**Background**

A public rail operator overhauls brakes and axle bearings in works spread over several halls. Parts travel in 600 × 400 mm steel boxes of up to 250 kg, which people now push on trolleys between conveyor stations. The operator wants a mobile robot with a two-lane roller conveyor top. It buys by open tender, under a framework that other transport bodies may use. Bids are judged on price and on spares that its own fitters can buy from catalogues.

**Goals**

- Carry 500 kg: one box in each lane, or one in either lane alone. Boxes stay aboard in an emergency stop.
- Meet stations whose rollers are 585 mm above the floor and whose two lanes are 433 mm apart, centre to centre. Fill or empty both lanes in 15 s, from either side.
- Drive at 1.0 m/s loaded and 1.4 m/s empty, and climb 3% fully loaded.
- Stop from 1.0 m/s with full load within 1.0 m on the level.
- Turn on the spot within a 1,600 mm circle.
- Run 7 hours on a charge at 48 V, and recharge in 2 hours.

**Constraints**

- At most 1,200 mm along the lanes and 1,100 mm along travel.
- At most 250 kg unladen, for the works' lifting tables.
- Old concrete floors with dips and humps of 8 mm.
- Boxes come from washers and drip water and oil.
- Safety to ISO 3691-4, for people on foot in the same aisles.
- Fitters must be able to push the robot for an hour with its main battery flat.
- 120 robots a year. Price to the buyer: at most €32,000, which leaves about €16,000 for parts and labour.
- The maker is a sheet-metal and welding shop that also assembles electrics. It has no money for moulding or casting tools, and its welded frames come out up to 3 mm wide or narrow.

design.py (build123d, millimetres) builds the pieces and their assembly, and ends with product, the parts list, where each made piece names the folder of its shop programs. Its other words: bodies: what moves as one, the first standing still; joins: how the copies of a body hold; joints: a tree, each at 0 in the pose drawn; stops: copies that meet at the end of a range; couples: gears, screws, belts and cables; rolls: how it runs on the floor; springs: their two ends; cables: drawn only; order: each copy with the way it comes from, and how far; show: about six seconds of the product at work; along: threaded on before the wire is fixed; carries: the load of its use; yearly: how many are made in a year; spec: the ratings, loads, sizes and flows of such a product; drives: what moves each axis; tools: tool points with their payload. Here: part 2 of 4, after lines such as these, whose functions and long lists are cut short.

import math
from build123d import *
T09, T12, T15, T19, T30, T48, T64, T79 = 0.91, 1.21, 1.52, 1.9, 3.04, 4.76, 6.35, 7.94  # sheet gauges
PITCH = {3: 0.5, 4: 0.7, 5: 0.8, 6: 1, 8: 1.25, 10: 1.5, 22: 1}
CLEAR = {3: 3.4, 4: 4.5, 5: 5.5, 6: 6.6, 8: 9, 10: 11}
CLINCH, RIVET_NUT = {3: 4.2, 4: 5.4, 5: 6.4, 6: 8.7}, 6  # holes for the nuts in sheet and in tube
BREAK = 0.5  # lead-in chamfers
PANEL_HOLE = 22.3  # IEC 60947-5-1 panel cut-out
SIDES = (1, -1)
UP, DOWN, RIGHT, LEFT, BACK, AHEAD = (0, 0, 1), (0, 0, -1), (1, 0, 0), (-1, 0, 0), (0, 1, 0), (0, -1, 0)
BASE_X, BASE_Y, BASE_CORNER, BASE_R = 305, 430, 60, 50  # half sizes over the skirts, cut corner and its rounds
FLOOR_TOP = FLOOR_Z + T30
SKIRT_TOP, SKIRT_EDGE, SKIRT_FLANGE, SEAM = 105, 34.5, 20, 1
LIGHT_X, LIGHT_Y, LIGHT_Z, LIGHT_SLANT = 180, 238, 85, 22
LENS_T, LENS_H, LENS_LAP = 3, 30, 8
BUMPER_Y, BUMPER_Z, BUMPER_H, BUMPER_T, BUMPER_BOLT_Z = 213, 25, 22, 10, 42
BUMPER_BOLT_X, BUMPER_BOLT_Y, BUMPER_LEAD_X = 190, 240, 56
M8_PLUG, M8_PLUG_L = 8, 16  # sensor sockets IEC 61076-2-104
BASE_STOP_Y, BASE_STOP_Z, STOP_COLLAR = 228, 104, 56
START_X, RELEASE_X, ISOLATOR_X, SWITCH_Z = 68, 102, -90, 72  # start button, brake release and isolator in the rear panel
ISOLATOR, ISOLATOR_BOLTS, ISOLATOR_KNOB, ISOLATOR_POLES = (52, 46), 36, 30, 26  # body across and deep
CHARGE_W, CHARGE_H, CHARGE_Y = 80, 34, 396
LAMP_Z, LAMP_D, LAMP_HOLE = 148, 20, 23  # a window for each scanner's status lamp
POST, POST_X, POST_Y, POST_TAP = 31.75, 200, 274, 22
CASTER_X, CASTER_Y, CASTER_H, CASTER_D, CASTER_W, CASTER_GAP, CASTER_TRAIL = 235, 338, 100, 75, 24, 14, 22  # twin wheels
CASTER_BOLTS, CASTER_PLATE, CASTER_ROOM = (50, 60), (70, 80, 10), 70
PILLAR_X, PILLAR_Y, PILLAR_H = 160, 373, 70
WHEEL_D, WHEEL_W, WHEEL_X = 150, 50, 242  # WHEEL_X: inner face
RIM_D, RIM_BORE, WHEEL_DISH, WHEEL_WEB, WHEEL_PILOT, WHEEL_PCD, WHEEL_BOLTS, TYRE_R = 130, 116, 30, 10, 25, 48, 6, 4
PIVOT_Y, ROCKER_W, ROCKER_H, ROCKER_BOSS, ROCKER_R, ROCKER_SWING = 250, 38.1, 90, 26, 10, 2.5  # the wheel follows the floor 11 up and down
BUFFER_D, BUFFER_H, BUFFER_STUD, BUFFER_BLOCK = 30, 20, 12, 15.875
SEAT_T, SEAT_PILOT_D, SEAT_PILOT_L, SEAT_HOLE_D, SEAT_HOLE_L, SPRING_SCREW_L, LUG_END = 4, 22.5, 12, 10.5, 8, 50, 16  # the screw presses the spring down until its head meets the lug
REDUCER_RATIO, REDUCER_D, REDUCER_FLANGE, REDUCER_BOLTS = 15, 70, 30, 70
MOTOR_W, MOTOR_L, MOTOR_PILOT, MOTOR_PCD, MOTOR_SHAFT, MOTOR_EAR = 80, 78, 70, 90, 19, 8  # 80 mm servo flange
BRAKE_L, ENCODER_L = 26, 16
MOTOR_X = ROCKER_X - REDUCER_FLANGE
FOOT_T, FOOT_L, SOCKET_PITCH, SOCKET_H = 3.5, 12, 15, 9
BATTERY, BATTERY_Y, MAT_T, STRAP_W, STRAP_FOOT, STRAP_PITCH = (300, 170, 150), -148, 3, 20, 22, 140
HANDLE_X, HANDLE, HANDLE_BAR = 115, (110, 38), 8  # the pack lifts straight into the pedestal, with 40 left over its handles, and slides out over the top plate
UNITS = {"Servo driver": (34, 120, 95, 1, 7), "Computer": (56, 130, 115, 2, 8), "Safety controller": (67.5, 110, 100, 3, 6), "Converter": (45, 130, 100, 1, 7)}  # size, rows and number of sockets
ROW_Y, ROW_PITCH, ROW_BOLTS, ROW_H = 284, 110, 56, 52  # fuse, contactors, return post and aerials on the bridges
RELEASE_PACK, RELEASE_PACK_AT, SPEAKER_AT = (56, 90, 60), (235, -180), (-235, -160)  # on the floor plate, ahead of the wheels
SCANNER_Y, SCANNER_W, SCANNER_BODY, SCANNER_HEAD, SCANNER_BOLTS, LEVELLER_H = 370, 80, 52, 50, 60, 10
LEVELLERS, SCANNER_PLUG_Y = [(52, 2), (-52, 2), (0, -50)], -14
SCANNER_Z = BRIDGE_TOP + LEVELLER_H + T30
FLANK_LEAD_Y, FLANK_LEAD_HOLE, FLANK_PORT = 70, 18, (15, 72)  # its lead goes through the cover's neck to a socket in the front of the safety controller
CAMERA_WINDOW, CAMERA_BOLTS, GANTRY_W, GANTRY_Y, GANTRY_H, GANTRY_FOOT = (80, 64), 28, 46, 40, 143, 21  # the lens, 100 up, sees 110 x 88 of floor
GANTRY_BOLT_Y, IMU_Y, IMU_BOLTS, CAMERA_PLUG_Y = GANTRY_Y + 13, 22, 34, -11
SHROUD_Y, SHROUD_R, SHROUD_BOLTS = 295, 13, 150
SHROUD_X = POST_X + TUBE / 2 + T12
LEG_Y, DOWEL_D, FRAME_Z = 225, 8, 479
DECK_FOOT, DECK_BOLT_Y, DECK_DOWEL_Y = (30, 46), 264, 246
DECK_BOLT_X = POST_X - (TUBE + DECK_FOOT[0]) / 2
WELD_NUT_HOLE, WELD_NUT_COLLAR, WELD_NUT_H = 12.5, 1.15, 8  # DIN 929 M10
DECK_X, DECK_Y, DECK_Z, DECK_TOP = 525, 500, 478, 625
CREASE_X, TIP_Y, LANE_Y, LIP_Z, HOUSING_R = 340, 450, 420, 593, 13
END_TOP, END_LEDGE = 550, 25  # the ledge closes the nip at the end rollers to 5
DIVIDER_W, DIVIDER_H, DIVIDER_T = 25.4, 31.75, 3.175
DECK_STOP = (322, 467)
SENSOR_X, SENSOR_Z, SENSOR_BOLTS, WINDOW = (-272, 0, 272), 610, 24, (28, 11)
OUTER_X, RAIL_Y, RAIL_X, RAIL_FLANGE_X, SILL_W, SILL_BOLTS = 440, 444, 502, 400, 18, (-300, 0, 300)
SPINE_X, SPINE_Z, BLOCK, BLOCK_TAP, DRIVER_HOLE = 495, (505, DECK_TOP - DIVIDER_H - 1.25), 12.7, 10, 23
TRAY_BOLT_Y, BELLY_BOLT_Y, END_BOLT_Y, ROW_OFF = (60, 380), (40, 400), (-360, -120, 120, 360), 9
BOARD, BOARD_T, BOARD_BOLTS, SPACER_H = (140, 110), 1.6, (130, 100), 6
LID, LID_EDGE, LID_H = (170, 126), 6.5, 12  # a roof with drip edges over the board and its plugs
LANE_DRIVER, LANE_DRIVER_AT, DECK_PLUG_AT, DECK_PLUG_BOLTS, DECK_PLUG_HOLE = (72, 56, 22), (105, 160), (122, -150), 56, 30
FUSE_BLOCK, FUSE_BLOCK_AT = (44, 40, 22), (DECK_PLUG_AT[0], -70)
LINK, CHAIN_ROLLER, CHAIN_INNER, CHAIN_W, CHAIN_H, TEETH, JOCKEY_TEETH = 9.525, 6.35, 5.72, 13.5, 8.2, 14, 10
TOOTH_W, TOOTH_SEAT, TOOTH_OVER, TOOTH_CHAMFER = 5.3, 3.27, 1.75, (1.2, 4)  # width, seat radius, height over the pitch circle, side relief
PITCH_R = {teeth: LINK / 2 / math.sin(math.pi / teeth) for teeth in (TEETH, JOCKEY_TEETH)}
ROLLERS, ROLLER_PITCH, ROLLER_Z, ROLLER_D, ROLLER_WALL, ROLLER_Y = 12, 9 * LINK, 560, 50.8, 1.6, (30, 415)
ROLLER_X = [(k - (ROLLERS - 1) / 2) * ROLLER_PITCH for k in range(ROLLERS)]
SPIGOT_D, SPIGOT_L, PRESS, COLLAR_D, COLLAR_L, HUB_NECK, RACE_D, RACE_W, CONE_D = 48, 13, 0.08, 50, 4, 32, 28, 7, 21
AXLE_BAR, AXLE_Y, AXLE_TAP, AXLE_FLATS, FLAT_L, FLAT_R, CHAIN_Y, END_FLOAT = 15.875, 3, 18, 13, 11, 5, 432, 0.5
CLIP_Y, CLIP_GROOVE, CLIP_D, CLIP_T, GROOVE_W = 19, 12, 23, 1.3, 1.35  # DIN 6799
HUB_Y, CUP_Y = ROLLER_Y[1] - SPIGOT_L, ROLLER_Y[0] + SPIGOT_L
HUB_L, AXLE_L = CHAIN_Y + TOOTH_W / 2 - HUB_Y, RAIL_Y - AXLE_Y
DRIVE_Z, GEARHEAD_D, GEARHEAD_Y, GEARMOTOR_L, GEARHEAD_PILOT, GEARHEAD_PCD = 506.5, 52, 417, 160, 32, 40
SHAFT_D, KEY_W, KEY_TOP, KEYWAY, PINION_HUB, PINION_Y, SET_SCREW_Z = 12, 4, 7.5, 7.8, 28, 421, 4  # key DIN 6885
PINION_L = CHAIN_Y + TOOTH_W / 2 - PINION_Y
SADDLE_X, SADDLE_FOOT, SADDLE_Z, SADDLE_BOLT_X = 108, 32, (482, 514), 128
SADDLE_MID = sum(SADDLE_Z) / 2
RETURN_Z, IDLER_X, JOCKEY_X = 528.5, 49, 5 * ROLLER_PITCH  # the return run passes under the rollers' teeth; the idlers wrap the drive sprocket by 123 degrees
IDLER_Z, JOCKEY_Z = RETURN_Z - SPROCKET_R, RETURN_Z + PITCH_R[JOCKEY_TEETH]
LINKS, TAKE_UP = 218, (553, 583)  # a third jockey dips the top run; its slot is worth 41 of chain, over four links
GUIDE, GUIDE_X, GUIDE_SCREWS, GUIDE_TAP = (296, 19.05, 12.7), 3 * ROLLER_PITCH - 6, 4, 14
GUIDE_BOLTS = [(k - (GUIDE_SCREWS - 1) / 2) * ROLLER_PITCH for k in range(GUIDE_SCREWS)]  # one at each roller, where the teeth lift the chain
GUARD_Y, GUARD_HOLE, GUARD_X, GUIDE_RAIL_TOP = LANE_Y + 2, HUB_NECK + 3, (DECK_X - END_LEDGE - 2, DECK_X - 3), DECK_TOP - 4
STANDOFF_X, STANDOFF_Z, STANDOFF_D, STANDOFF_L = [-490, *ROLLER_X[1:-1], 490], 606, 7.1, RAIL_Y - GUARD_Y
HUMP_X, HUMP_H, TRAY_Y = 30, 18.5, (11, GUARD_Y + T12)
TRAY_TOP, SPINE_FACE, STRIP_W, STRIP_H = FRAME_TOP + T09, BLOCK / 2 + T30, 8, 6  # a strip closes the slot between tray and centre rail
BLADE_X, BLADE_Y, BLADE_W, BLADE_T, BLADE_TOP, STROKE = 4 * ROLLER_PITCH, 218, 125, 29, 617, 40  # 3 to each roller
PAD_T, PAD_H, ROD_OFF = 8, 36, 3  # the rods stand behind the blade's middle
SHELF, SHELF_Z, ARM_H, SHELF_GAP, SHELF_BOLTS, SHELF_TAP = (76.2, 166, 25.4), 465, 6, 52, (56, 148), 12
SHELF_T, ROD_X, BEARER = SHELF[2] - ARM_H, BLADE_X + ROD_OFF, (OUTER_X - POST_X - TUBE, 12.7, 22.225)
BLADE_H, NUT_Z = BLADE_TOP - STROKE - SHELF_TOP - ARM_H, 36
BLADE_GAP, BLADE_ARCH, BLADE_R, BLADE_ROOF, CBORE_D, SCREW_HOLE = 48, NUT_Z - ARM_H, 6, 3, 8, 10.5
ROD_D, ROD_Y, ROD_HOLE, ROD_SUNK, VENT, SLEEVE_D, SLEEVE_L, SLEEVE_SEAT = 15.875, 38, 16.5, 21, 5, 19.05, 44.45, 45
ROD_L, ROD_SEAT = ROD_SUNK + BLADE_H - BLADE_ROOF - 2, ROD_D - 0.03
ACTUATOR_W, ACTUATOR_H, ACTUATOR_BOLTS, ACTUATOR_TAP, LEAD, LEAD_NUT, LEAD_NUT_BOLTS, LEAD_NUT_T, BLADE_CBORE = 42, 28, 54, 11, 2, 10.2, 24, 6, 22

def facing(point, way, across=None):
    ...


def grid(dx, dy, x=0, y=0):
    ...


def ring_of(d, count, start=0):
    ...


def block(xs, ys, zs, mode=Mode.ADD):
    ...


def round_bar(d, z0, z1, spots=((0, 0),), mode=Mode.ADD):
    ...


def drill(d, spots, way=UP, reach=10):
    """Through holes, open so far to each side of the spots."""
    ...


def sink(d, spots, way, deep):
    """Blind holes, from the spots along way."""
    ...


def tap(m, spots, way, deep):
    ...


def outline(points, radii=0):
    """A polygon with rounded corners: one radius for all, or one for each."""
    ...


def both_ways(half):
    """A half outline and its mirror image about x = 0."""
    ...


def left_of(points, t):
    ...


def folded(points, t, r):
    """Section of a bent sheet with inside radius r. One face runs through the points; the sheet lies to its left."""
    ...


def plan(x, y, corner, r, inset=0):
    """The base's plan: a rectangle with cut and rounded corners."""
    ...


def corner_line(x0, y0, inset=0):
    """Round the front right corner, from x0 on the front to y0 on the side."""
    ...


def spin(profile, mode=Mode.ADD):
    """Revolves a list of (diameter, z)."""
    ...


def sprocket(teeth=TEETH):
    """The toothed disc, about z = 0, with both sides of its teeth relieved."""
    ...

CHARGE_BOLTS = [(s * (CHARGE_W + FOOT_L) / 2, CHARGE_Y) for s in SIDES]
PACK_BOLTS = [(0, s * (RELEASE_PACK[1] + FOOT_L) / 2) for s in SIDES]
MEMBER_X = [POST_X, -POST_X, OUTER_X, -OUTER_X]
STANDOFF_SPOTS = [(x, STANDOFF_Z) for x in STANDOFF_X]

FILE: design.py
def make_board_lid():
    (x, y), relief = [v / 2 for v in LID], 3
    edge = lambda half: folded(both_ways([(half, T09 - LID_EDGE), (half, T09)]), T09, 1)
    with BuildPart() as p:
        extrude(Plane.XZ * edge(x), y - relief, both=True)
        extrude(Plane.YZ * edge(y), x - relief, both=True)
        drill(CLEAR[3], grid(*BOARD_BOLTS))
    return p.part


# ---- Rollers
TUBE_END = [(SPIGOT_D + BREAK, 0), (SPIGOT_D, BREAK), (SPIGOT_D, SPIGOT_L + 1), (ROLLER_D - 2 * ROLLER_WALL, SPIGOT_L + 2)]
TUBE_L = ROLLER_Y[1] - ROLLER_Y[0]


def make_roller_tube():
    with BuildPart() as p:
        spin([(ROLLER_D, 0), *TUBE_END, *[(d, TUBE_L - z) for d, z in TUBE_END[::-1]], (ROLLER_D, TUBE_L)])
    return p.part


AXLE_TIP = [(AXLE_BAR - 2, 0), (AXLE_BAR, 1)]
GROOVE_Z = (CLIP_Y - AXLE_Y - GROOVE_W, CLIP_Y - AXLE_Y)


def axle_flat(s):
    """What the cutter takes from one side of the axle's end."""
    return outline([(s * AXLE_FLATS / 2, -FLAT_R), (s * AXLE_FLATS / 2, FLAT_L + FLAT_R), (s * AXLE_BAR, FLAT_L + FLAT_R), (s * AXLE_BAR, -FLAT_R)], [0, FLAT_R, 0, 0])


def make_roller_axle():  # it slides through the bearings after hub and cup are pressed in
    groove = [(AXLE_BAR, GROOVE_Z[0]), (CLIP_GROOVE, GROOVE_Z[0]), (CLIP_GROOVE, GROOVE_Z[1]), (AXLE_BAR, GROOVE_Z[1])]
    with BuildPart() as p:
        spin([(0, 0), *AXLE_TIP, *groove, *[(d, AXLE_L - z) for d, z in AXLE_TIP[::-1]], (0, AXLE_L)])
        for s in SIDES:
            extrude(Plane.XZ * axle_flat(s), AXLE_BAR, both=True, mode=Mode.SUBTRACT)
        tap(8, [(0, 0, AXLE_L)], DOWN, AXLE_TAP)
    return p.part


# ---- Lane drives
def chain_way(take_up):
    """The wheels that the chain wraps, anticlockwise from under the drive sprocket: centre, signed pitch radius, chain a radian, heading on, turn, straight that follows."""
    half = [((IDLER_X, IDLER_Z), -TEETH), ((JOCKEY_X, JOCKEY_Z), JOCKEY_TEETH), ((ROLLER_X[-1], ROLLER_Z), TEETH), ((ROLLER_PITCH / 2, ROLLER_Z), TEETH)]
    wheels = [((0, DRIVE_Z), TEETH), *half, ((0, take_up), -JOCKEY_TEETH), *[((-x, z), teeth) for (x, z), teeth in half[::-1]]]
    radius, runs = lambda teeth: math.copysign(PITCH_R[abs(teeth)], teeth), []
    for (a, m), (b, n) in zip(wheels, wheels[1:] + wheels[:1]):
        span, step = math.dist(a, b), radius(n) - radius(m)
        runs.append((math.atan2(b[1] - a[1], b[0] - a[0]) - math.asin(step / span), math.sqrt(span ** 2 - step ** 2)))
    return [(centre, radius(teeth), abs(teeth) * LINK / math.tau, on, math.copysign((math.copysign(1, teeth) * (off - on)) % math.tau, teeth), straight)
            for (centre, teeth), (on, _), (off, straight) in zip(wheels, runs[-1:] + runs, runs)]


def chain_length(take_up):
    return sum(abs(turn) * a_radian + straight for _, _, a_radian, _, turn, straight in chain_way(take_up))


TAKE_UP_Z = min((k / 20 for k in range(20 * TAKE_UP[0], 20 * TAKE_UP[1])), key=lambda z: abs(chain_length(z) - LINKS * LINK))  # where a new chain is taut
CHAIN_WAY, CHAIN_PITCH = chain_way(TAKE_UP_Z), chain_length(TAKE_UP_Z) / LINKS


def on_wheel(centre, r, heading):
    return centre[0] + r * math.sin(heading), centre[1] - r * math.cos(heading)


def chain_rollers():
    """Where the chain's rollers lie, and how far each wheel is turned to take them."""
    spots, turns, s = [], {}, abs(CHAIN_WAY[0][4]) * CHAIN_WAY[0][2] / 2 % CHAIN_PITCH  # one lies under the drive sprocket
    for centre, r, a_radian, on, turn, straight in CHAIN_WAY:
        wrap, (x, z) = abs(turn) * a_radian, on_wheel(centre, r, on + turn)
        heading = lambda run: on + math.copysign(run / a_radian, r)
        turns[centre] = 180 * (r < 0) - math.degrees(heading(s))
        while s < wrap + straight:
            spots.append(on_wheel(centre, r, heading(s)) if s < wrap else (x + (s - wrap) * math.cos(on + turn), z + (s - wrap) * math.sin(on + turn)))
            s += CHAIN_PITCH
        s -= wrap + straight
    return spots, turns


CHAIN_SPOTS, WHEEL_TURNS = chain_rollers()


def chain_loop(out):
    with BuildSketch() as s:
        with BuildLine():
            for (centre, r, _, on, turn, _), (following, next_r, *_) in zip(CHAIN_WAY, CHAIN_WAY[1:] + CHAIN_WAY[:1]):
                ThreePointArc(*[on_wheel(centre, r + out, on + k * turn / 2) for k in range(3)])
                Line(on_wheel(centre, r + out, on + turn), on_wheel(following, next_r + out, on + turn))
        make_face()
    return s.sketch


def make_chain():
    with BuildPart() as p:
        for z in (CHAIN_INNER / 2, -CHAIN_W / 2):
            with BuildSketch(Plane.XY.offset(z)):
                add(chain_loop(CHAIN_H / 2))
                add(chain_loop(-CHAIN_H / 2), mode=Mode.SUBTRACT)
            extrude(amount=(CHAIN_W - CHAIN_INNER) / 2)
        round_bar(CHAIN_ROLLER, -CHAIN_INNER / 2, CHAIN_INNER / 2, CHAIN_SPOTS)
    return p.part


def make_drive_sprocket():
    with BuildPart() as p:
        add(Pos(0, 0, PINION_L - TOOTH_W / 2) * sprocket())
        round_bar(PINION_HUB, 0, PINION_L - TOOTH_W)
        drill(SHAFT_D, [(0, 0)], reach=PINION_L)
        chamfer(min(p.edges().filter_by(GeomType.CIRCLE).group_by(Axis.Z)[0], key=lambda e: e.radius), BREAK)
        block((0, KEYWAY), (-KEY_W / 2, KEY_W / 2), (0, PINION_L), Mode.SUBTRACT)
        sink(4, [(PINION_HUB / 2, 0, SET_SCREW_Z)], LEFT, PINION_HUB / 2)
    return p.part


def make_motor_saddle():
    x, foot = SADDLE_X, SADDLE_X + SADDLE_FOOT
    line = [(-foot, RAIL_Y - T30), (-x - T30, RAIL_Y - T30), (-x - T30, GEARHEAD_Y), (x + T30, GEARHEAD_Y), (x + T30, RAIL_Y - T30), (foot, RAIL_Y - T30)]
    with BuildPart() as p:
        extrude(Plane.XY.offset(SADDLE_Z[0]) * folded(line, T30, T30), SADDLE_Z[1] - SADDLE_Z[0])
        with BuildSketch(Plane.XZ.offset(-GEARHEAD_Y)):
            with Locations((0, DRIVE_Z)):
                Circle(GEARHEAD_D / 2)
        extrude(amount=-T30)
        drill(GEARHEAD_PILOT + 0.2, [(0, GEARHEAD_Y, DRIVE_Z)], BACK)
        drill(CLEAR[5], [(a, GEARHEAD_Y, DRIVE_Z + b) for a, b in ring_of(GEARHEAD_PCD, 4, 45)], BACK)
        drill(CLINCH[6], [(s * SADDLE_BOLT_X, RAIL_Y, SADDLE_MID) for s in SIDES], BACK)
    return p.part


def make_chain_guide():
    with BuildPart() as p:
        block((-GUIDE[0] / 2, GUIDE[0] / 2), (-GUIDE[1], 0), (-GUIDE[2] / 2, GUIDE[2] / 2))
        tap(5, [(x, 0, 0) for x in GUIDE_BOLTS], AHEAD, GUIDE_TAP)
    return p.part


# ---- Load stops
def blade_outline():
    half = [(BLADE_GAP / 2, BLADE_ARCH), (BLADE_GAP / 2, 0), (BLADE_W / 2, 0), (BLADE_W / 2, BLADE_H)]
    return outline(both_ways(half), [BLADE_R, 0, 0, BLADE_R, BLADE_R, 0, 0, BLADE_R])


ROD_Z = BLADE_T / 2 + ROD_OFF  # from the face that meets the load


def make_stop_blade():
    rods, bolts = [(s * ROD_Y, 0, ROD_Z) for s in SIDES], [(s * LEAD_NUT_BOLTS / 2, BLADE_H, ROD_Z) for s in SIDES]
    with BuildPart() as p:
        extrude(blade_outline(), BLADE_T)
        block((-BLADE_W, BLADE_W), (BLADE_H - PAD_H, BLADE_H), (0, PAD_T), Mode.SUBTRACT)
        sink(ROD_HOLE, rods, BACK, BLADE_H - BLADE_ROOF)
        sink(SCREW_HOLE, [(0, 0, ROD_Z)], BACK, BLADE_H - BLADE_ROOF)
        sink(SLEEVE_D, rods, BACK, SLEEVE_SEAT)
        chamfer([e for e in p.edges().filter_by(GeomType.CIRCLE).group_by(Axis.Y)[0] if e.is_closed], BREAK)
        sink(CLEAR[4], bolts, AHEAD, BLADE_H)
        sink(CBORE_D, bolts, AHEAD, BLADE_CBORE)
    return p.part


def make_blade_pad():  # cellular urethane, about 500 N/mm
    with BuildPart() as p:
        extrude(outline(both_ways([(BLADE_W / 2, BLADE_H - PAD_H + BREAK), (BLADE_W / 2, BLADE_H)]), [1, BLADE_R, BLADE_R, 1]), PAD_T)
    return p.part


def make_stop_shelf():
    rods = [(0, s * ROD_Y, ARM_H) for s in SIDES]
    with BuildPart() as p:
        block((-SHELF[0] / 2, SHELF[0] / 2), (-SHELF[1] / 2, SHELF[1] / 2), (-SHELF_T, ARM_H))
        block((-SHELF[0], SHELF[0]), (-SHELF_GAP / 2, SHELF_GAP / 2), (0, ARM_H), Mode.SUBTRACT)
        sink(ROD_SEAT, rods, DOWN, ROD_SUNK)
        chamfer(p.edges().filter_by(GeomType.CIRCLE).group_by(Axis.Z)[-1], BREAK)
        sink(VENT, rods, DOWN, SHELF[2])
        drill(CLEAR[6], grid(*SHELF_BOLTS), reach=SHELF[2])
        tap(4, [(s * ACTUATOR_BOLTS / 2, 0, 0) for s in SIDES], DOWN, ACTUATOR_TAP)
    return p.part


ROD_TIP = [(ROD_D - 2, 0), (ROD_D, 1)]


def make_guide_rod():
    with BuildPart() as p:
        spin([(0, 0), *ROD_TIP, *[(d, ROD_L - z) for d, z in ROD_TIP[::-1]], (0, ROD_L)])
    return p.part


# ---- Deck covers
TRAY_BOLTS = [(s * x, y) for s in SIDES for x, y in ((OUTER_X, TRAY_BOLT_Y[0]), (OUTER_X, TRAY_BOLT_Y[1]), (POST_X, TRAY_BOLT_Y[1]))]
BELLY_BOLTS = [(s * x, y) for s in SIDES for x, y in ((OUTER_X - ROW_OFF, BELLY_BOLT_Y[0]), (OUTER_X - ROW_OFF, BELLY_BOLT_Y[1]), (POST_X, BELLY_BOLT_Y[1]))]


def tray_line(half):
    return both_ways([(-half, 0), (-HUMP_X, 0), (HUMP_H - HUMP_X, HUMP_H)])


def make_tray():
    with BuildPart() as p:
        extrude(Plane.XZ.offset(-TRAY_Y[1]) * folded(tray_line(DECK_X - 4), T09, 1), TRAY_Y[1] - TRAY_Y[0])
        with BuildSketch():
            with Locations(*[(s * BLADE_X, BLADE_Y) for s in SIDES]):
                RectangleRounded(BLADE_T + 8, BLADE_W + 8, 3)
        extrude(amount=T09, mode=Mode.SUBTRACT)
        drill(CLEAR[4], TRAY_BOLTS)
        drill(DRIVER_HOLE, [(s * DECK_BOLT_X, DECK_BOLT_Y) for s in SIDES])
    return p.part


def make_drip_strip():  # as it is pressed into the corner
    under, over = [left_of(tray_line(SPINE_X), t) for t in (T09, T09 + STRIP_H)]
    with BuildPart() as p:
        extrude(Plane.XZ * outline(under + over[::-1], [0, 1, 1 + T09, 1 + T09, 1, 0] + [0, 1, STRIP_H, STRIP_H, 1, 0]), -STRIP_W)
    return p.part


def make_chain_guard():
    y, edge, hump, ledge = TRAY_Y[1], TRAY_TOP + 4, TRAY_TOP + HUMP_H + 1, GUARD_X[0]
    half = [(HUMP_X - HUMP_H + 2, hump), (HUMP_X - 1, edge), (ledge, edge), (ledge, ROLLER_Z - SEAM / 2)]
    foot = folded([(TRAY_BOLT_Y[1] - 8, TRAY_TOP), (y, TRAY_TOP), (y, edge + 1)], T12, T12)
    with BuildPart() as p:
        with BuildSketch(Plane.XZ.offset(-y)):
            add(outline(both_ways(half), 1))
            with Locations(*[(x, ROLLER_Z) for x in ROLLER_X]):
                Circle(GUARD_HOLE / 2, mode=Mode.SUBTRACT)
        extrude(amount=T12)
        for s in SIDES:
            extrude(Plane.YZ.offset(s * (HUMP_X + 4)) * foot, s * (ledge - HUMP_X - 8))
        drill(CLEAR[4], [(x, v, TRAY_TOP) for x, v in TRAY_BOLTS if v == TRAY_BOLT_Y[1]])
    return p.part


def make_guide_rail():
    (ledge, end), under = GUARD_X, ROLLER_Z + SEAM / 2
    with BuildPart() as p:
        with BuildSketch(Plane.XZ.offset(-GUARD_Y)):
            add(outline(both_ways([(ledge + SEAM, under), (ledge + SEAM, END_TOP + 2), (end, END_TOP + 2), (end, GUIDE_RAIL_TOP)]), 1))
            with Locations(*[(x, ROLLER_Z) for x in ROLLER_X]):
                Circle(GUARD_HOLE / 2, mode=Mode.SUBTRACT)
            with Locations(*[(x, SENSOR_Z) for x in SENSOR_X]):
                SlotOverall(*WINDOW, mode=Mode.SUBTRACT)
            with Locations(*STANDOFF_SPOTS):
                Circle(STANDOFF_D / 2, mode=Mode.SUBTRACT)
        extrude(amount=-T19)
    return p.part


def make_belly_sheet():
    x, y, edge = SHROUD_X, SHROUD_Y, OUTER_X - SEAM / 2
    with BuildPart() as p:
        extrude(outline(both_ways([(x, y), (x, SEAM / 2), (edge, SEAM / 2), (edge, RAIL_Y - 1)]), [SHROUD_R, 2, 2, 2, 2, 2, 2, SHROUD_R]), T09)
        with BuildSketch():
            with Locations(*[(s * ROD_X, BLADE_Y) for s in SIDES]):
                RectangleRounded(SHELF[0] + 2 * SEAM, SHELF[1] + 2 * SEAM, 1)
        extrude(amount=T09, mode=Mode.SUBTRACT)
        drill(CLEAR[4], BELLY_BOLTS)
    return p.part


WALL_END = LANE_Y + 2 * T15  # the housing wall stops short of the lip's bend


def make_end_panel():
    half, tongue, foot = WALL_END - BREAK, DIVIDER_W / 2, FRAME_Z - T15
    inside = lambda x: (x, TIP_Y + (DECK_X - x) * (DECK_Y - TIP_Y) / (DECK_X - CREASE_X) - T15 - SEAM)
    ear = [(OUTER_X + SEAM / 2, half), (DECK_X - 5, half), inside(DECK_X - 5), inside(RAIL_FLANGE_X + SEAM), (RAIL_FLANGE_X + SEAM, RAIL_Y), (OUTER_X + SEAM / 2, RAIL_Y)]
    with BuildPart() as p:
        line = [(OUTER_X + SEAM / 2, foot), (DECK_X, foot), (DECK_X, END_TOP), (DECK_X - END_LEDGE, END_TOP)]
        extrude(Plane.XZ * folded(line, T15, T15), half, both=True)
        for s in SIDES:  # ears that close the underside below the chain
            extrude(Plane.XY.offset(foot) * outline([(x, s * y) for x, y in ear], [0, 0, 10, 2, 2, 0]), T15)
        block((DECK_X - END_LEDGE, DECK_X), (-tongue - 2, tongue + 2), (END_TOP - 3 * T15, END_TOP), Mode.SUBTRACT)
        block((DECK_X - T15, DECK_X), (-tongue, tongue), (END_TOP - 3 * T15, DECK_TOP))  # closes the divider
        drill(CLEAR[4], [(OUTER_X + ROW_OFF, y, foot) for y in END_BOLT_Y])
    return p.part


HOUSING_LINE = both_ways([(DECK_X, WALL_END), (DECK_X, TIP_Y), (CREASE_X, DECK_Y)])


def make_housing_wall():
    with BuildPart() as p:
        extrude(folded(HOUSING_LINE, T15, HOUSING_R), DECK_TOP - T15 - DECK_Z)
    return p.part


def make_housing_top():
    with BuildPart() as p:
        extrude(outline(HOUSING_LINE, [0, *[HOUSING_R + T15] * 4, 0]), -T15)
        extrude(Plane.YZ * folded([(WALL_END + 1, 0), (LANE_Y, 0), (LANE_Y, LIP_Z - DECK_TOP)], T15, T15), DECK_X, both=True)
        drill(PANEL_HOLE, [DECK_STOP])
        with BuildSketch(Plane.XZ.offset(-LANE_Y)):
            with Locations(*[(x, SENSOR_Z - DECK_TOP) for x in SENSOR_X]):
                SlotOverall(*WINDOW)
        extrude(amount=-T15, mode=Mode.SUBTRACT)
    return p.part


def make_housing_sill():
    with BuildPart() as p:
        with BuildSketch():
            RectangleRounded(2 * (CREASE_X - 15), SILL_W, 2)
        extrude(amount=T30)
        drill(CLINCH[5], [(x, 0) for x in SILL_BOLTS])
    return p.part


DIVIDER_X, COUNTERSINK = DECK_X - T15 - BREAK, 6.8


def make_divider_cap():
    with BuildPart() as p:
        block((-DIVIDER_X, DIVIDER_X), (-DIVIDER_W / 2, DIVIDER_W / 2), (-DIVIDER_H, 0))
        block((-DIVIDER_X, DIVIDER_X), (DIVIDER_T - DIVIDER_W / 2, DIVIDER_W / 2 - DIVIDER_T), (-DIVIDER_H, -DIVIDER_T), Mode.SUBTRACT)
        with Locations(*[(x, 0, 0) for x in MEMBER_X]):
            CounterSinkHole(CLEAR[3] / 2, COUNTERSINK / 2, DIVIDER_T, 90)
    return p.part


# ---- Bought: standard parts
HEADS = {"ISO7380": {3: (5.7, 1.65, 2), 4: (7.6, 2.2, 2.5), 5: (9.5, 2.75, 3), 6: (10.5, 3.3, 4), 8: (14, 4.4, 5)},
         "ISO4762": {4: (7, 4, 3), 6: (10, 6, 5), 8: (13, 8, 6), 10: (16, 10, 8)}, "ISO10642": {3: (6.72, 1.86, 2)}, "ISO4017": {10: (16, 6.4, 16)}}  # across, high, key
WASHERS = {8: (8.4, 16, 1.6), 10: (10.5, 20, 2)}
SCREWS = {  # all go in with a medium threadlocker
    "Caster screw": ("ISO4762", 8, 16), "Shoe screw": ("ISO4762", 8, 16), "Motor screw": ("ISO4762", 6, 20), "Reducer screw": ("ISO4762", 8, 50), "Wheel screw": ("ISO4762", 8, 20),
    "Clamp screw": ("ISO4762", 4, 10), "Tail screw": ("ISO4762", 8, 45), "Pivot screw": ("ISO4762", 10, 20), "Keeper screw": ("ISO4762", 6, 12), "Strap screw": ("ISO7380", 5, 8), "Bay screw": ("ISO7380", 5, 16),
    "Unit screw": ("ISO7380", 4, 10), "Row screw": ("ISO7380", 4, 10), "Charger screw": ("ISO7380", 4, 10), "Bracket screw": ("ISO7380", 4, 8),
    "Camera screw": ("ISO7380", 3, 8), "Gyro screw": ("ISO7380", 3, 6), "Scanner screw": ("ISO7380", 4, 10), "Flank screw": ("ISO7380", 4, 16), "Levelling screw": ("ISO7380", 5, 20),
    "Skirt screw": ("ISO7380", 4, 6), "Bumper screw": ("ISO7380", 3, 8), "Cover screw": ("ISO7380", 5, 12), "Post screw": ("ISO4762", 10, 30),
    "Deck screw": ("ISO4762", 10, 25), "Shroud screw": ("ISO7380", 4, 12), "Panel screw": ("ISO7380", 4, 8), "Board screw": ("ISO7380", 3, 5),
    "Gearhead screw": ("ISO7380", 5, 10), "Set screw": ("ISO4026", 4, 6), "Saddle screw": ("ISO7380", 6, 12), "Idler screw": ("ISO4762", 8, 16),
    "Guide screw": ("ISO7380", 5, 16), "Axle screw": ("ISO7380", 8, 16), "Sensor screw": ("ISO7380", 3, 10), "Actuator screw": ("ISO7380", 4, 12), "Shelf screw": ("ISO4762", 6, 35),
    "Hanger screw": ("ISO7380", 4, 8), "Blade screw": ("ISO4762", 4, 40), "Tray screw": ("ISO7380", 4, 12), "Belly screw": ("ISO7380", 4, 12),
    "End screw": ("ISO7380", 4, 12), "Sill screw": ("ISO7380", 5, 10), "Divider screw": ("ISO10642", 3, 10), "Spring screw": ("ISO4017", 10, SPRING_SCREW_L),
    "Side screw": ("ISO7380", 5, 10), "Floor screw": ("ISO7380", 4, 10), "Isolator screw": ("ISO7380", 4, 8), "Rail screw": ("ISO7380", 5, 12)}


def hexagon(across, z0, z1, mode=Mode.ADD):
    with BuildSketch() as s:
        RegularPolygon(across / 2, 6, major_radius=False)
    extrude(Plane.XY.offset(z0) * s.sketch, z1 - z0, mode=mode)


def screw(name):
    standard, m, length = SCREWS[name]
    d, high, key = HEADS[standard][m] if standard in HEADS else (m, 0, m / 2)
    head = {"ISO7380": [(d, 0), (d, 0.15 * high), (0.85 * d, 0.5 * high), (0.5 * d, high)], "ISO4762": [(d, 0), (d, 0.9 * high), (0.9 * d, high)], "ISO10642": [(d, 0)], "ISO4026": [],
            "ISO4017": [(0.9 * d, 0), (0.9 * d, high)]}[standard]
    top = head[-1][1] if head else 0
    with BuildPart() as p:
        spin([(0, -length), (0.8 * m, -length), (m, 0.1 * m - length), (m, -high if standard == "ISO10642" else 0), *head, (0, top)])
        if standard == "ISO4017":
            hexagon(key, 0, top)
        else:
            hexagon(key, top - 0.4 * m, top, Mode.SUBTRACT)
    return p.part


def sleeve(bore, d, length, flange=None):
    with BuildPart() as p:
        round_bar(d, 0, length)
        if flange:
            round_bar(flange[0], -flange[1], 0)
        drill(bore, [(0, 0)], reach=length + 5)
    return p.part


def clinch_nut(m):
    d, high = {3: (6.3, 1.5), 4: (7.9, 2), 5: (8.7, 2), 6: (11, 4)}[m]
    return sleeve(m, d, high, (CLINCH[m], 0.9))


RIVET_NUT_L, RIVET_NUT_PLAIN = 10.5, 4.5


def make_rivet_nut():
    with BuildPart() as p:
        spin([(RIVET_NUT, 0), (RIVET_NUT, -RIVET_NUT_L), (4, -RIVET_NUT_L), (4, -RIVET_NUT_PLAIN), (CLEAR[4], -RIVET_NUT_PLAIN), (CLEAR[4], 0)])
    return p.part


def grommet(hole, bore, length):
    return sleeve(bore, hole + 0.4, length, (hole + 4, 1.5))


def make_weld_nut():  # as welded: the collar centres it in the ring, and the pips have melted
    with BuildPart() as p:
        hexagon(17, 0, WELD_NUT_H - WELD_NUT_COLLAR)
        round_bar(WELD_NUT_HOLE - 0.1, -WELD_NUT_COLLAR, 0)
        drill(10, [(0, 0)])
    return p.part


def make_axle_clip():
    with BuildPart() as p:
        round_bar(CLIP_D, 0, CLIP_T)
        drill(CLIP_GROOVE, [(0, 0)])
        block((0, CLIP_D), (-0.425 * CLIP_GROOVE, 0.425 * CLIP_GROOVE), (0, CLIP_T), Mode.SUBTRACT)
    return p.part


def make_tray_plug():
    with BuildPart() as p:
        round_bar(DRIVER_HOLE + 4, 0, 1.5)
        round_bar(DRIVER_HOLE + 0.4, -4, 0)
    return p.part


def make_buffer():
    with BuildPart() as p:
        round_bar(BUFFER_D, -BUFFER_H, 0)
        round_bar(8, 0, BUFFER_STUD)
    return p.part


DOWEL_L = 14


def make_dowel():
    with BuildPart() as p:
        Cylinder(DOWEL_D / 2, DOWEL_L, align=(Align.CENTER, Align.CENTER, Align.MIN))
        chamfer(p.edges().filter_by(GeomType.CIRCLE), 0.8)
    return p.part


def standoff(m, across, length, stud, deep):
    with BuildPart() as p:
        hexagon(across, 0, length)
        round_bar(m, -stud, 0)
        sink(m, [(0, 0, length)], DOWN, deep)
    return p.part


PILLAR, SPACER, LID_SPACER = (5, 8, PILLAR_H, 6, 12), (3, 5.5, SPACER_H, 4, 4.5), (3, 5.5, LID_H, 5, 6)

# ---- Bought: running gear
OUTPUT_Z = WHEEL_X + WHEEL_DISH - MOTOR_X

BRAKE_Z, ENCODER_Z = -MOTOR_L - BRAKE_L, -MOTOR_L - BRAKE_L - ENCODER_L
DRIVE_PLUGS = {"motor": (-50, MOTOR_W / 2), "brake": (BRAKE_Z + 13, 37), "encoder": (ENCODER_Z + 8, 30)}  # along the axis, and radius


def drive_plug(name, half, count=1):
    z, r = DRIVE_PLUGS[name]
    block((-count * half, count * half), (r - 4, r + SOCKET_H), (z - half, z + half))


def make_wheel_motor():
    with BuildPart() as p:
        with BuildSketch():
            RectangleRounded(MOTOR_W, MOTOR_W, 3)
        extrude(amount=-MOTOR_EAR)
        extrude(plan(MOTOR_W / 2, MOTOR_W / 2, 25, 4), -MOTOR_L)
        round_bar(MOTOR_PILOT - 0.04, 0, 3)
        drive_plug("motor", 9)
        spin([(0, 3), (MOTOR_SHAFT + 0.1, 3), (MOTOR_SHAFT + 0.1, -10), (46, -10), (46, -70), (10.1, -70), (10.1, -MOTOR_L), (0, -MOTOR_L)], Mode.SUBTRACT)
        drill(CLEAR[6], ring_of(MOTOR_PCD, 4, 45), reach=MOTOR_EAR)
    return p.part


def make_wheel_rotor():  # shaft, magnets, brake disc and code disc
    disc, code = -MOTOR_L - 3, BRAKE_Z - 6
    with BuildPart() as p:
        spin([(0, 30), (MOTOR_SHAFT, 30), (MOTOR_SHAFT, -10.2), (45, -10.2), (45, -69.8), (10, -69.8), (10, disc), (56, disc), (56, disc - 4), (10, disc - 4), (10, code), (36, code), (36, code - 1), (0, code - 1)])
    return p.part


def make_wheel_brake():
    with BuildPart() as p:
        spin([(58, -MOTOR_L), (74, -MOTOR_L), (74, BRAKE_Z), (11, BRAKE_Z), (11, -MOTOR_L - 7.5), (58, -MOTOR_L - 7.5)])
        drive_plug("brake", 5)
    return p.part


def make_wheel_encoder():
    with BuildPart() as p:
        spin([(40, BRAKE_Z), (60, BRAKE_Z), (60, ENCODER_Z + 2), (56, ENCODER_Z), (0, ENCODER_Z), (0, ENCODER_Z + 6), (40, ENCODER_Z + 6)])
        drive_plug("encoder", 6, 2)
    return p.part


def threads(m, spots, way, deep, male=False):
    return [{"male": male, "d": m, "pitch": PITCH[m], "from": list(p), "to": [a + deep * b for a, b in zip(p, way)]} for p in spots]


def at_height(spots, z):
    return [(x, y, z) for x, y in spots]


CLAMP_SEAT, CLAMP_Y, CLAMP_Z, SLIT = 4, 14.2, 15, 1.5  # the screw across the input hub's slit
TAPS = {  # tapped holes of bought units: thread, mouths, way in, depth
    "Reducer housing": [(6, at_height(ring_of(MOTOR_PCD, 4, 45), 0), UP, 14), (8, at_height(grid(REDUCER_BOLTS, REDUCER_BOLTS), REDUCER_FLANGE), DOWN, 14)],
    "Reducer input": [(4, [(-SLIT / 2, CLAMP_Y, CLAMP_Z)], LEFT, 9)],
    "Reducer output": [(8, at_height(ring_of(WHEEL_PCD, WHEEL_BOLTS), OUTPUT_Z), DOWN, 13)],
    "Caster plate": [(8, at_height(grid(*CASTER_BOLTS), CASTER_H), DOWN, CASTER_PLATE[2])],
    "Scanner": [(4, at_height(grid(SCANNER_BOLTS, SCANNER_BOLTS), 0), UP, 9)],
    "Floor camera": [(3, [(s * CAMERA_BOLTS / 2, 0, 0) for s in SIDES], DOWN, 8)],
    "Lane motor": [(5, at_height(ring_of(GEARHEAD_PCD, 4, 45), 0), DOWN, 10)],
    **dict.fromkeys(("Idler stud", "Jockey stud"), [(8, [(0, 0, RAIL_Y - CHAIN_Y)], DOWN, 14)]),
    "Isolator": [(4, at_height(grid(ISOLATOR_BOLTS, ISOLATOR_BOLTS), 0), DOWN, 9)],
    "Load sensor": [(3, [(s * SENSOR_BOLTS / 2, 0, 0) for s in SIDES], AHEAD, 9)],
    "Stop nut": [(4, [(s * LEAD_NUT_BOLTS / 2, 0, 0) for s in SIDES], DOWN, LEAD_NUT_T)]}


def tapped(name):
    for m, spots, way, deep in TAPS[name]:
        sink(m, spots, way, deep)


def make_reducer_housing():
    with BuildPart() as p:
        with BuildSketch():
            RectangleRounded(ROCKER_H, ROCKER_H, 6)
        extrude(amount=REDUCER_FLANGE)
        round_bar(REDUCER_D - 0.04, 0, OUTPUT_Z - 9)
        spin([(0, 0), (MOTOR_PILOT, 0), (MOTOR_PILOT, 3.5), (40.2, 3.5), (40.2, 45), (60, 45), (60, OUTPUT_Z), (0, OUTPUT_Z)], Mode.SUBTRACT)
        sink(8, [(0, CLAMP_Y, CLAMP_Z)], RIGHT, ROCKER_H)
        tapped("Reducer housing")
    return p.part


def make_reducer_input():  # slit clamping hub and sun wheel
    with BuildPart() as p:
        spin([(MOTOR_SHAFT, 6), (40, 6), (40, 36), (14, 36), (14, 60), (0, 60), (0, 31), (MOTOR_SHAFT, 31)])
        block((-SLIT / 2, SLIT / 2), (0, 20), (6, 36), Mode.SUBTRACT)
        sink(CLEAR[4], [(0, CLAMP_Y, CLAMP_Z)], RIGHT, 20)
        sink(7.5, [(CLAMP_SEAT, CLAMP_Y, CLAMP_Z)], RIGHT, 20)
        tapped("Reducer input")
    return p.part


def make_reducer_output():  # planet carrier and flange
    with BuildPart() as p:
        spin([(14.4, 45.2), (59.9, 45.2), (59.9, OUTPUT_Z - 8.8), (66, OUTPUT_Z - 8.8), (66, OUTPUT_Z), (WHEEL_PILOT - 0.04, OUTPUT_Z), (WHEEL_PILOT - 0.04, OUTPUT_Z + 5), (0, OUTPUT_Z + 5), (0, 61), (14.4, 61)])
        tapped("Reducer output")
    return p.part


def make_wheel_hub():
    dish = [(RIM_BORE + 2, 0), (RIM_BORE, 1), (RIM_BORE, WHEEL_DISH), (WHEEL_PILOT + 2 * BREAK, WHEEL_DISH), (WHEEL_PILOT, WHEEL_DISH + BREAK), (WHEEL_PILOT, WHEEL_DISH + WHEEL_WEB)]
    with BuildPart() as p:
        spin([(RIM_D, 0), *dish, (RIM_BORE, WHEEL_DISH + WHEEL_WEB), (RIM_BORE, WHEEL_W - 1), (RIM_BORE + 2, WHEEL_W), (RIM_D, WHEEL_W)])
        drill(CLEAR[8], ring_of(WHEEL_PCD, WHEEL_BOLTS), reach=WHEEL_W)
    return p.part


def make_tyre():
    with BuildPart() as p:
        revolve(Plane.XZ * outline([(RIM_D / 2, 0), (WHEEL_D / 2, 0), (WHEEL_D / 2, WHEEL_W), (RIM_D / 2, WHEEL_W)], [0, TYRE_R, TYRE_R, 0]), Axis.Z)
    return p.part


CROWN_Z, CASTER_AXLE, CASTER_RECESS = CASTER_D + 2, 15, 4
RACE_Z = CASTER_H - CASTER_PLATE[2]


def make_caster_plate():
    with BuildPart() as p:
        with BuildSketch(Plane.XY.offset(RACE_Z)):
            RectangleRounded(*CASTER_PLATE[:2], 6)
        extrude(amount=CASTER_PLATE[2])
        spin([(0, RACE_Z), (30, RACE_Z), (30, CROWN_Z + 8), (44, CROWN_Z + 8), (44, CROWN_Z + 4), (0, CROWN_Z + 4)])
        tapped("Caster plate")
    return p.part


def make_caster_fork():
    r, out = CASTER_D / 2, CASTER_GAP / 2 + CASTER_W - CASTER_RECESS + 0.2
    with BuildPart() as p:
        spin([(0, CROWN_Z), (64, CROWN_Z), (64, RACE_Z - 0.1), (30.1, RACE_Z - 0.1), (30.1, CROWN_Z + 8.1), (44.1, CROWN_Z + 8.1), (44.1, CROWN_Z + 3.9), (0, CROWN_Z + 3.9)])
        extrude(Plane.YZ * outline([(-28, CROWN_Z), (CASTER_TRAIL - 10, r - 15), (CASTER_TRAIL + 18, r - 15), (28, CROWN_Z)], [0, 10, 10, 0]), CASTER_GAP / 2 - 0.2, both=True)
        with Locations(facing((0, CASTER_TRAIL, r), RIGHT)):
            Cylinder(CASTER_AXLE / 2, 2 * out)
        with Locations(*[facing((s * (out + 1.5), CASTER_TRAIL, r), RIGHT) for s in SIDES]):
            Cylinder(11, 3)
    return p.part


def make_caster_wheel():
    with BuildPart() as p:
        round_bar(CASTER_D, 0, CASTER_W)
        fillet(p.edges().filter_by(GeomType.CIRCLE), 4)
        drill(CASTER_AXLE + 0.1, [(0, 0)], reach=CASTER_W)
        sink(26, [(0, 0, CASTER_W)], DOWN, CASTER_RECESS)
    return p.part


# ---- Bought: lane drives and roller ends
RACE = [(SPIGOT_L + s * RACE_W) / 2 for s in (-1, 1)]
CONE_L = {"Hub cone": RAIL_Y - HUB_Y, "Cup cone": CUP_Y - CLIP_Y - END_FLOAT}  # long inner rings that space the roller between side rail and clip


def roller_end(outside):
    """A pressed-in bearing housing with its outer race."""
    spigot = [(SPIGOT_D + PRESS - 2 * BREAK, 0), (SPIGOT_D + PRESS, 2 * BREAK), (SPIGOT_D + PRESS, SPIGOT_L), (COLLAR_D, SPIGOT_L), (COLLAR_D, SPIGOT_L + COLLAR_L), *outside]
    race = [(CONE_D + 1, spigot[-1][1]), (CONE_D + 1, RACE[1] + 0.05), (RACE_D + 0.1, RACE[1] + 0.05), (RACE_D + 0.1, RACE[0] - 0.05), (CONE_D + 1, RACE[0] - 0.05), (CONE_D + 1, 0)]
    spin(spigot + race)


def make_roller_cup():
    with BuildPart() as p:
        roller_end([])
    return p.part


def make_roller_hub():
    with BuildPart() as p:
        add(Pos(0, 0, HUB_L - TOOTH_W / 2) * sprocket())
        drill(CONE_D + 1, [(0, 0, HUB_L)])
        roller_end([(HUB_NECK, SPIGOT_L + COLLAR_L), (HUB_NECK, HUB_L - TOOTH_W)])
    return p.part


def cone(name):
    with BuildPart() as p:
        round_bar(CONE_D, 0, CONE_L[name])
        round_bar(RACE_D, *RACE)
        drill(AXLE_BAR + 0.06, [(0, 0)], reach=CONE_L[name])
    return p.part


def make_lane_motor():  # gearhead, motor and Hall cap
    with BuildPart() as p:
        spin([(0, -GEARMOTOR_L), (GEARHEAD_D - 8, -GEARMOTOR_L), (GEARHEAD_D - 4, 14 - GEARMOTOR_L), (GEARHEAD_D - 2, 14 - GEARMOTOR_L), (GEARHEAD_D - 2, -62), (GEARHEAD_D, -62), (GEARHEAD_D, 0),
              (GEARHEAD_PILOT, 0), (GEARHEAD_PILOT, 2.5), (SHAFT_D + 0.1, 2.5), (SHAFT_D + 0.1, -16), (30.2, -16), (30.2, -26), (0, -26)])
        round_bar(12, -GEARMOTOR_L - SOCKET_H, -GEARMOTOR_L)
        tapped("Lane motor")
    return p.part


def make_lane_shaft():
    start = PINION_Y - GEARHEAD_Y
    with BuildPart() as p:
        spin([(0, -25.9), (30, -25.9), (30, -16.1), (SHAFT_D - 0.02, -16.1), (SHAFT_D - 0.02, start + PINION_L + 1), (SHAFT_D - 1, start + PINION_L + 1.5), (0, start + PINION_L + 1.5)])
        block((0, KEY_TOP), (0.01 - KEY_W / 2, KEY_W / 2 - 0.01), (start, start + PINION_L))
    return p.part


def make_idler_stud():
    with BuildPart() as p:
        spin([(0, -7), (18, -7), (18, -4.6), (12, -4.6), (12, 4.6), (20, 4.6), (20, RAIL_Y - CHAIN_Y), (0, RAIL_Y - CHAIN_Y)])
        tapped("Idler stud")
    return p.part


def idler_wheel(teeth):
    with BuildPart() as p:
        add(sprocket(teeth))
        round_bar(round(2 * PITCH_R[teeth] - CHAIN_H - 1), -4.5, 4.5)
        drill(12.1, [(0, 0)])
    return p.part


# ---- Bought: electrics
def foot(length, width, bolts, m=4, t=FOOT_T):
    with BuildSketch() as s:
        RectangleRounded(length, width, 3)
        with Locations(*bolts):
            Circle(CLEAR[m] / 2, mode=Mode.SUBTRACT)
    extrude(s.sketch, t)


def sockets(spots, way=UP):
    """Keyed sockets with their plugs in."""
    for spot in spots:
        with Locations(facing(spot, way)):
            Box(10, 10, SOCKET_H, align=(Align.CENTER, Align.CENTER, Align.MIN))
            Box(12, 3, SOCKET_H - 3, align=(Align.CENTER, Align.CENTER, Align.MIN))


STUD_H, LUG_H = 15, 8


def studs(m, spots, z, s=1):
    """Terminal studs with their nuts and the rings of their cable lugs; the lugs' barrels and boots go with the leads."""
    round_bar(2 * m, z, z + s * LUG_H, spots)
    round_bar(m, z, z + s * STUD_H, spots)
    with BuildSketch(Plane.XY.offset(z + s * LUG_H)) as nuts:
        with Locations(*spots):
            RegularPolygon(0.8 * m, 6, major_radius=False)
    extrude(nuts.sketch, s * 0.6 * m)


def sensor_socket(spot):
    """With its plug in; it stands through the wall that carries the sensor."""
    with Locations(facing(spot, BACK)):
        Cylinder(M8_PLUG / 2, M8_PLUG_L, align=(Align.CENTER, Align.CENTER, Align.MIN))


def case(w, l, z0, z1, r=3):
    with BuildSketch() as s:
        RectangleRounded(w, l, r)
    extrude(Plane.XY.offset(z0) * s.sketch, z1 - z0)


def unit_sockets(name):
    _, _, high, rows, count = UNITS[name]
    return [((i - (rows - 1) / 2) * 22, (k - (count - 1) / 2) * SOCKET_PITCH, high) for i in range(rows) for k in range(count)]


SCREW_TERMINALS = {"Servo driver": (0, 2, 6), "Converter": (0, 1, 6)}  # these take wires to 10 mm2


def unit(name):
    w, l, high = UNITS[name][:3]
    with BuildPart() as p:
        foot(w, l + 2 * FOOT_L, [(0, s * (l + FOOT_L) / 2) for s in SIDES])
        case(w, l, 0, high)
        with Locations(*[(w / 2, k * 10, high / 2 + 5) for k in range(-4, 5)]):  # cooling fins
            Box(8, 5, high - 20, mode=Mode.SUBTRACT)
        sockets(unit_sockets(name))
        if name == "Safety controller":  # for the flank scanners
            sockets([(s * FLANK_PORT[0], -l / 2, FLANK_PORT[1]) for s in SIDES], AHEAD)
        for _, y, _ in [unit_sockets(name)[k] for k in SCREW_TERMINALS.get(name, ())]:
            block((-13, 13), (y - 7, y + 7), (high, high + SOCKET_H))
    return p.part


ROW_BOLT_SPOTS = [(s * ROW_BOLTS / 2, 0) for s in SIDES]
ROW_D, ROW_PORT_Z = 44, 26
ROW_STUDS = {"fuse": (5, (-15, 15), 20), "contactor": (6, (-12, 12), ROW_H), "return post": (8, (0,), 24)}  # thread, places, and the height they stand on


def row_unit(kind):
    with BuildPart() as p:
        foot(ROW_BOLTS + FOOT_L, 30, ROW_BOLT_SPOTS)
        if kind == "aerial":
            case(ROW_D, 30, 0, ROW_PORT_Z + 8, 8)
            spin([(0, 0), (13, 0), (13, 50), (9, 112), (6, 115), (0, 115)])
        elif kind == "speaker":
            case(ROW_D, 30, 0, ROW_H)
            sink(34, [(0, 15, ROW_H / 2 + 2)], AHEAD, 2)
        else:
            m, xs, high = ROW_STUDS[kind]
            case(ROW_D, 30, 0, high, 3 if kind == "fuse" else 12)
            studs(m, [(x, 0) for x in xs], high)
        if kind == "contactor":  # the sealed chamber, and a barrier between the poles
            round_bar(ROW_D - 2, ROW_PORT_Z + 7, ROW_H)
            block((-1, 1), (-18, 18), (ROW_H, ROW_H + STUD_H))
        if kind == "fuse":
            block((-8, 8), (-6, 6), (high, high + LUG_H))
        if kind in ("aerial", "speaker", "contactor"):
            sockets([(0, -15, ROW_PORT_Z)], AHEAD)
    return p.part


def make_release_battery():
    w, l, high = RELEASE_PACK
    with BuildPart() as p:
        foot(w, l + 2 * FOOT_L, PACK_BOLTS)
        case(w, l, 0, high)
        sockets([(0, y, high) for y in PACK_PORTS])
    return p.part


PACK_PORTS = (30, 5)
TERMINAL_BOX, TERMINAL_Y, TERMINAL_Z = (160, 30, 22), 23, 12
MAIN_PLUG, MAIN_X, POLES = (37, 48, 16), 23, 16  # two poles, 50 to 120 A, for wires to 16 mm2
CHARGE_PLUG, CHARGE_PLUG_X, CAN_X = (18, 25, 10), 66, -18  # two poles, 45 A


def plug_ahead(size, x, y, z):
    block((x - size[0] / 2, x + size[0] / 2), (y - size[1], y), (z - size[2] / 2, z + size[2] / 2))


def make_battery():
    w, l, high = BATTERY
    front, back = TERMINAL_Y - TERMINAL_BOX[1] / 2, TERMINAL_Y + TERMINAL_BOX[1] / 2
    with BuildPart() as p:
        case(w, l, 0, high, 6)
        chamfer(p.edges().group_by(Axis.Z)[-1], 2)
        block((-TERMINAL_BOX[0] / 2, TERMINAL_BOX[0] / 2), (front, back), (high, high + TERMINAL_BOX[2]))
        plug_ahead(MAIN_PLUG, MAIN_X, front, high + TERMINAL_Z)
        plug_ahead(CHARGE_PLUG, CHARGE_PLUG_X, front, high + TERMINAL_Z)
        sockets([(CAN_X, back, high + TERMINAL_Z)], BACK)
        for s in SIDES:  # lifting handles
            grip = folded(both_ways([(HANDLE[0] / 2, high), (HANDLE[0] / 2, high + HANDLE[1])]), HANDLE_BAR, 6)
            extrude(Plane.YZ.offset(s * HANDLE_X) * grip, HANDLE_BAR, both=True)
    return p.part


CONTACT, CONTACT_PITCH, CONTACT_SUNK = (CHARGE_W - 12, 10, 5), 18, 3


def make_charge_block():
    with BuildPart() as p:
        foot(CHARGE_W + 2 * FOOT_L, 20, [(x, 0) for x, _ in CHARGE_BOLTS])
        block((-CHARGE_W / 2, CHARGE_W / 2), (-10, 10), (0, SWITCH_Z - FLOOR_TOP))
        block((-CHARGE_W / 2, CHARGE_W / 2), (-10, BASE_Y - CHARGE_Y), (SWITCH_Z - FLOOR_TOP - CHARGE_H / 2, SWITCH_Z - FLOOR_TOP + CHARGE_H / 2))
        with Locations(*[(0, BASE_Y - CHARGE_Y, SWITCH_Z - FLOOR_TOP + s * CONTACT_PITCH / 2) for s in SIDES]):
            Box(CONTACT[0], 2 * CONTACT_SUNK, CONTACT[1], mode=Mode.SUBTRACT)
        plug_ahead(CHARGE_PLUG, 0, -10, SWITCH_Z - FLOOR_TOP)
    return p.part


def make_charge_contact():
    with BuildPart() as p:
        case(CONTACT[0], CONTACT[1] + 0.08, 0, CONTACT[2], 2)
    return p.part


def make_scanner():
    with BuildPart() as p:
        case(SCANNER_W, SCANNER_W, 0, SCANNER_BODY, 10)
        top = SCANNER_BODY + SCANNER_HEAD
        spin([(0, 0), (64, 0), (64, SCANNER_BODY + 12), (56, SCANNER_BODY + 14), (64, top - 7), (64, top - 1), (62, top), (0, top)])
        for s in SIDES:  # safety outputs, and Ethernet
            sockets([(s * SCANNER_W / 2, SCANNER_PLUG_Y, 30)], (s, 0, 0))
        with Locations(facing((0, 0, LAMP_Z - SCANNER_Z), BACK)):
            Cylinder(LAMP_D / 2, BASE_Y - SCANNER_Y - 4, align=(Align.CENTER, Align.CENTER, Align.MIN))
        tapped("Scanner")
    return p.part


def make_floor_camera():
    with BuildPart() as p:
        case(38, 38, -40, 0)
        spin([(0, -40), (26, -40), (26, -58), (34, -60), (34, -70), (22, -70), (20, -68), (0, -68)])
        round_bar(11, 0, SOCKET_H, [(0, CAMERA_PLUG_Y)])
        tapped("Floor camera")
    return p.part


def make_inertial_sensor():
    with BuildPart() as p:
        foot(IMU_BOLTS + 8, 16, [(s * IMU_BOLTS / 2, 0) for s in SIDES], 3, 3)
        case(24, 16, 0, 10, 2)
        sockets([(0, 0, 10)])
    return p.part


BARREL_L, BUTTON_H = 42, 31


def panel_switch(head, plug=12):
    """A 22 mm panel device with a keyed plug behind; head is the profile of what stands outside."""
    with BuildPart() as p:
        spin([(0, -BARREL_L), (20, -BARREL_L), (20, -14), (22, -13), (22, 0), *head, (0, head[-1][1])])
        block((-plug / 2, plug / 2), (-4, 4), (-BARREL_L - SOCKET_H, -BARREL_L))
    return p.part


def make_button_body():
    return panel_switch([(STOP_COLLAR, 0), (STOP_COLLAR, 2), (32, 3), (30, 12)])


def make_button_head():
    with BuildPart() as p:
        revolve(Plane.XZ * outline([(0, 12), (13, 12), (13, 17), (20, 19), (20, BUTTON_H), (0, BUTTON_H)], [0, 0, 0, 1, 7, 0]), Axis.Z)
    return p.part


def make_release_switch():
    with BuildPart() as p:
        add(panel_switch([(29, 0), (29, 3)], 18))
        block((-13, 13), (-3, 3), (3, 10))
    return p.part


def make_isolator():  # it is screwed behind the panel
    (across, deep), knob = ISOLATOR, ISOLATOR_KNOB / 2
    with BuildPart() as p:
        case(across, across, -deep, 0, 5)
        round_bar(2 * knob, 0, T15 + 2)
        block((1 - knob, knob - 1), (-3, 3), (0, T15 + BUMPER_T))
        studs(8, [(s * ISOLATOR_POLES / 2, 0) for s in SIDES], -deep, -1)
        block((-1, 1), (-12, 12), (-deep - STUD_H, -deep))
        tapped("Isolator")
    return p.part


def make_switch_nut():
    with BuildPart() as p:
        hexagon(25, 0, 5)
        drill(22, [(0, 0)])
    return p.part


LED_T, LED_H, LED_LAP = 2.5, 10, 12
LED_X, LED_PLUG_Y = BASE_X - T15 - LENS_T - LED_T, LIGHT_Y + 2 * LED_LAP


def make_led_strip():
    with BuildPart() as p:
        extrude(folded(corner_line(LIGHT_X + LED_LAP, LIGHT_Y + LED_LAP, T15 + LENS_T), LED_T, BASE_R - T15 - LENS_T - LED_T), LED_H / 2, both=True)
        block((LED_X - 5, LED_X), (-LED_PLUG_Y - 12, -LED_PLUG_Y), (-3, 3))  # its socket
    return p.part


BUMPER_SEAT = 3
BUMPER_BOLTS = [spot for s in SIDES for spot in (((s * BUMPER_BOLT_X, -BASE_Y - BUMPER_SEAT, BUMPER_BOLT_Z), AHEAD), ((s * (BASE_X + BUMPER_SEAT), -BUMPER_BOLT_Y, BUMPER_BOLT_Z), (s, 0, 0)))]


def make_bumper():
    half = corner_line(0, BUMPER_Y, -BUMPER_T)[1:]
    with BuildPart() as p:
        extrude(Plane.XY.offset(BUMPER_Z) * folded([*[(-x, y) for x, y in half[::-1]], *half], BUMPER_T, BASE_R), BUMPER_H)
        for spot, way in BUMPER_BOLTS:
            drill(CLEAR[3], [spot], way)
            sink(6.5, [spot], way, BUMPER_T)
        sensor_socket((BUMPER_LEAD_X, -BASE_Y, BUMPER_BOLT_Z))
    return p.part


def make_load_sensor():
    with BuildPart() as p:
        block((-16, 16), (GUARD_Y + T19 + 2 - RAIL_Y, 0), (-9, 9))
        sensor_socket((0, 0, 0))
        tapped("Load sensor")
    return p.part


def make_lane_driver():
    w, l, high = LANE_DRIVER
    with BuildPart() as p:
        foot(w + 2 * FOOT_L, l, [(s * (w + FOOT_L) / 2, 0) for s in SIDES])
        case(w, l, 0, high)
        with Locations(*[(k * 8, 0, high) for k in range(-3, 4)]):
            Box(4, l, 8, mode=Mode.SUBTRACT)
        sockets([(k * 20, -l / 2, 10) for k in (-1, 0, 1)], AHEAD)
        sockets([(-w / 2, 19, 11)], LEFT)
    return p.part


PLUG_L = 40


def make_deck_plug():
    with BuildPart() as p:
        foot(DECK_PLUG_BOLTS + FOOT_L, 40, [(s * DECK_PLUG_BOLTS / 2, 0) for s in SIDES])
        case(44, 40, 0, 18)
        round_bar(DECK_PLUG_HOLE - 1, -PLUG_L, 0)
        sockets([(k * 15, 20, 10) for k in (-1, 0, 1)], BACK)
        sockets([(0, -20, 10)], AHEAD)
        sockets([(-22, 12, 10)], LEFT)
    return p.part


def make_fuse_block():
    w, l, high = FUSE_BLOCK
    with BuildPart() as p:
        foot(DECK_PLUG_BOLTS + FOOT_L, l, [(s * DECK_PLUG_BOLTS / 2, 0) for s in SIDES])
        case(w, l, 0, high)
        with Locations(*[(k * 12, 0, high) for k in (-1, 0, 1)]):  # blade fuses
            Box(5, 19, 8)
        sockets([(0, -l / 2, 10)], AHEAD)
        sockets([(s * 15, l / 2, 10) for s in SIDES], BACK)
        sockets([(-w / 2, -12, 16)], LEFT)
    return p.part


NUT_L = 7
SCREW_TOP = NUT_Z + STROKE + NUT_L  # where the lead screw's collar ends the stroke


def make_stop_actuator():
    with BuildPart() as p:
        foot(ACTUATOR_BOLTS + 10, 14, [(s * ACTUATOR_BOLTS / 2, 0) for s in SIDES])
        extrude(plan(ACTUATOR_W / 2, ACTUATOR_W / 2, 4, 1), ACTUATOR_H)
        sockets([(-ACTUATOR_W / 2, 11, 13)], LEFT)
        spin([(0, 6), (24.2, 6), (24.2, 20), (8.1, 20), (8.1, ACTUATOR_H), (0, ACTUATOR_H)], Mode.SUBTRACT)
    return p.part


def make_stop_spindle():  # Tr8x2
    with BuildPart() as p:
        spin([(0, 6.1), (24, 6.1), (24, 19.9), (8, 19.9), (8, SCREW_TOP), (9.8, SCREW_TOP), (9.8, SCREW_TOP + 2), (0, SCREW_TOP + 2)])
    return p.part


def make_stop_nut():
    with BuildPart() as p:
        case(LEAD_NUT_BOLTS + 10, 14, -LEAD_NUT_T, 0, 5)
        round_bar(LEAD_NUT, 0, NUT_L)
        drill(8.1, [(0, 0)])
        tapped("Stop nut")
    return p.part


# ---- Where each copy stands
HERE = Location()
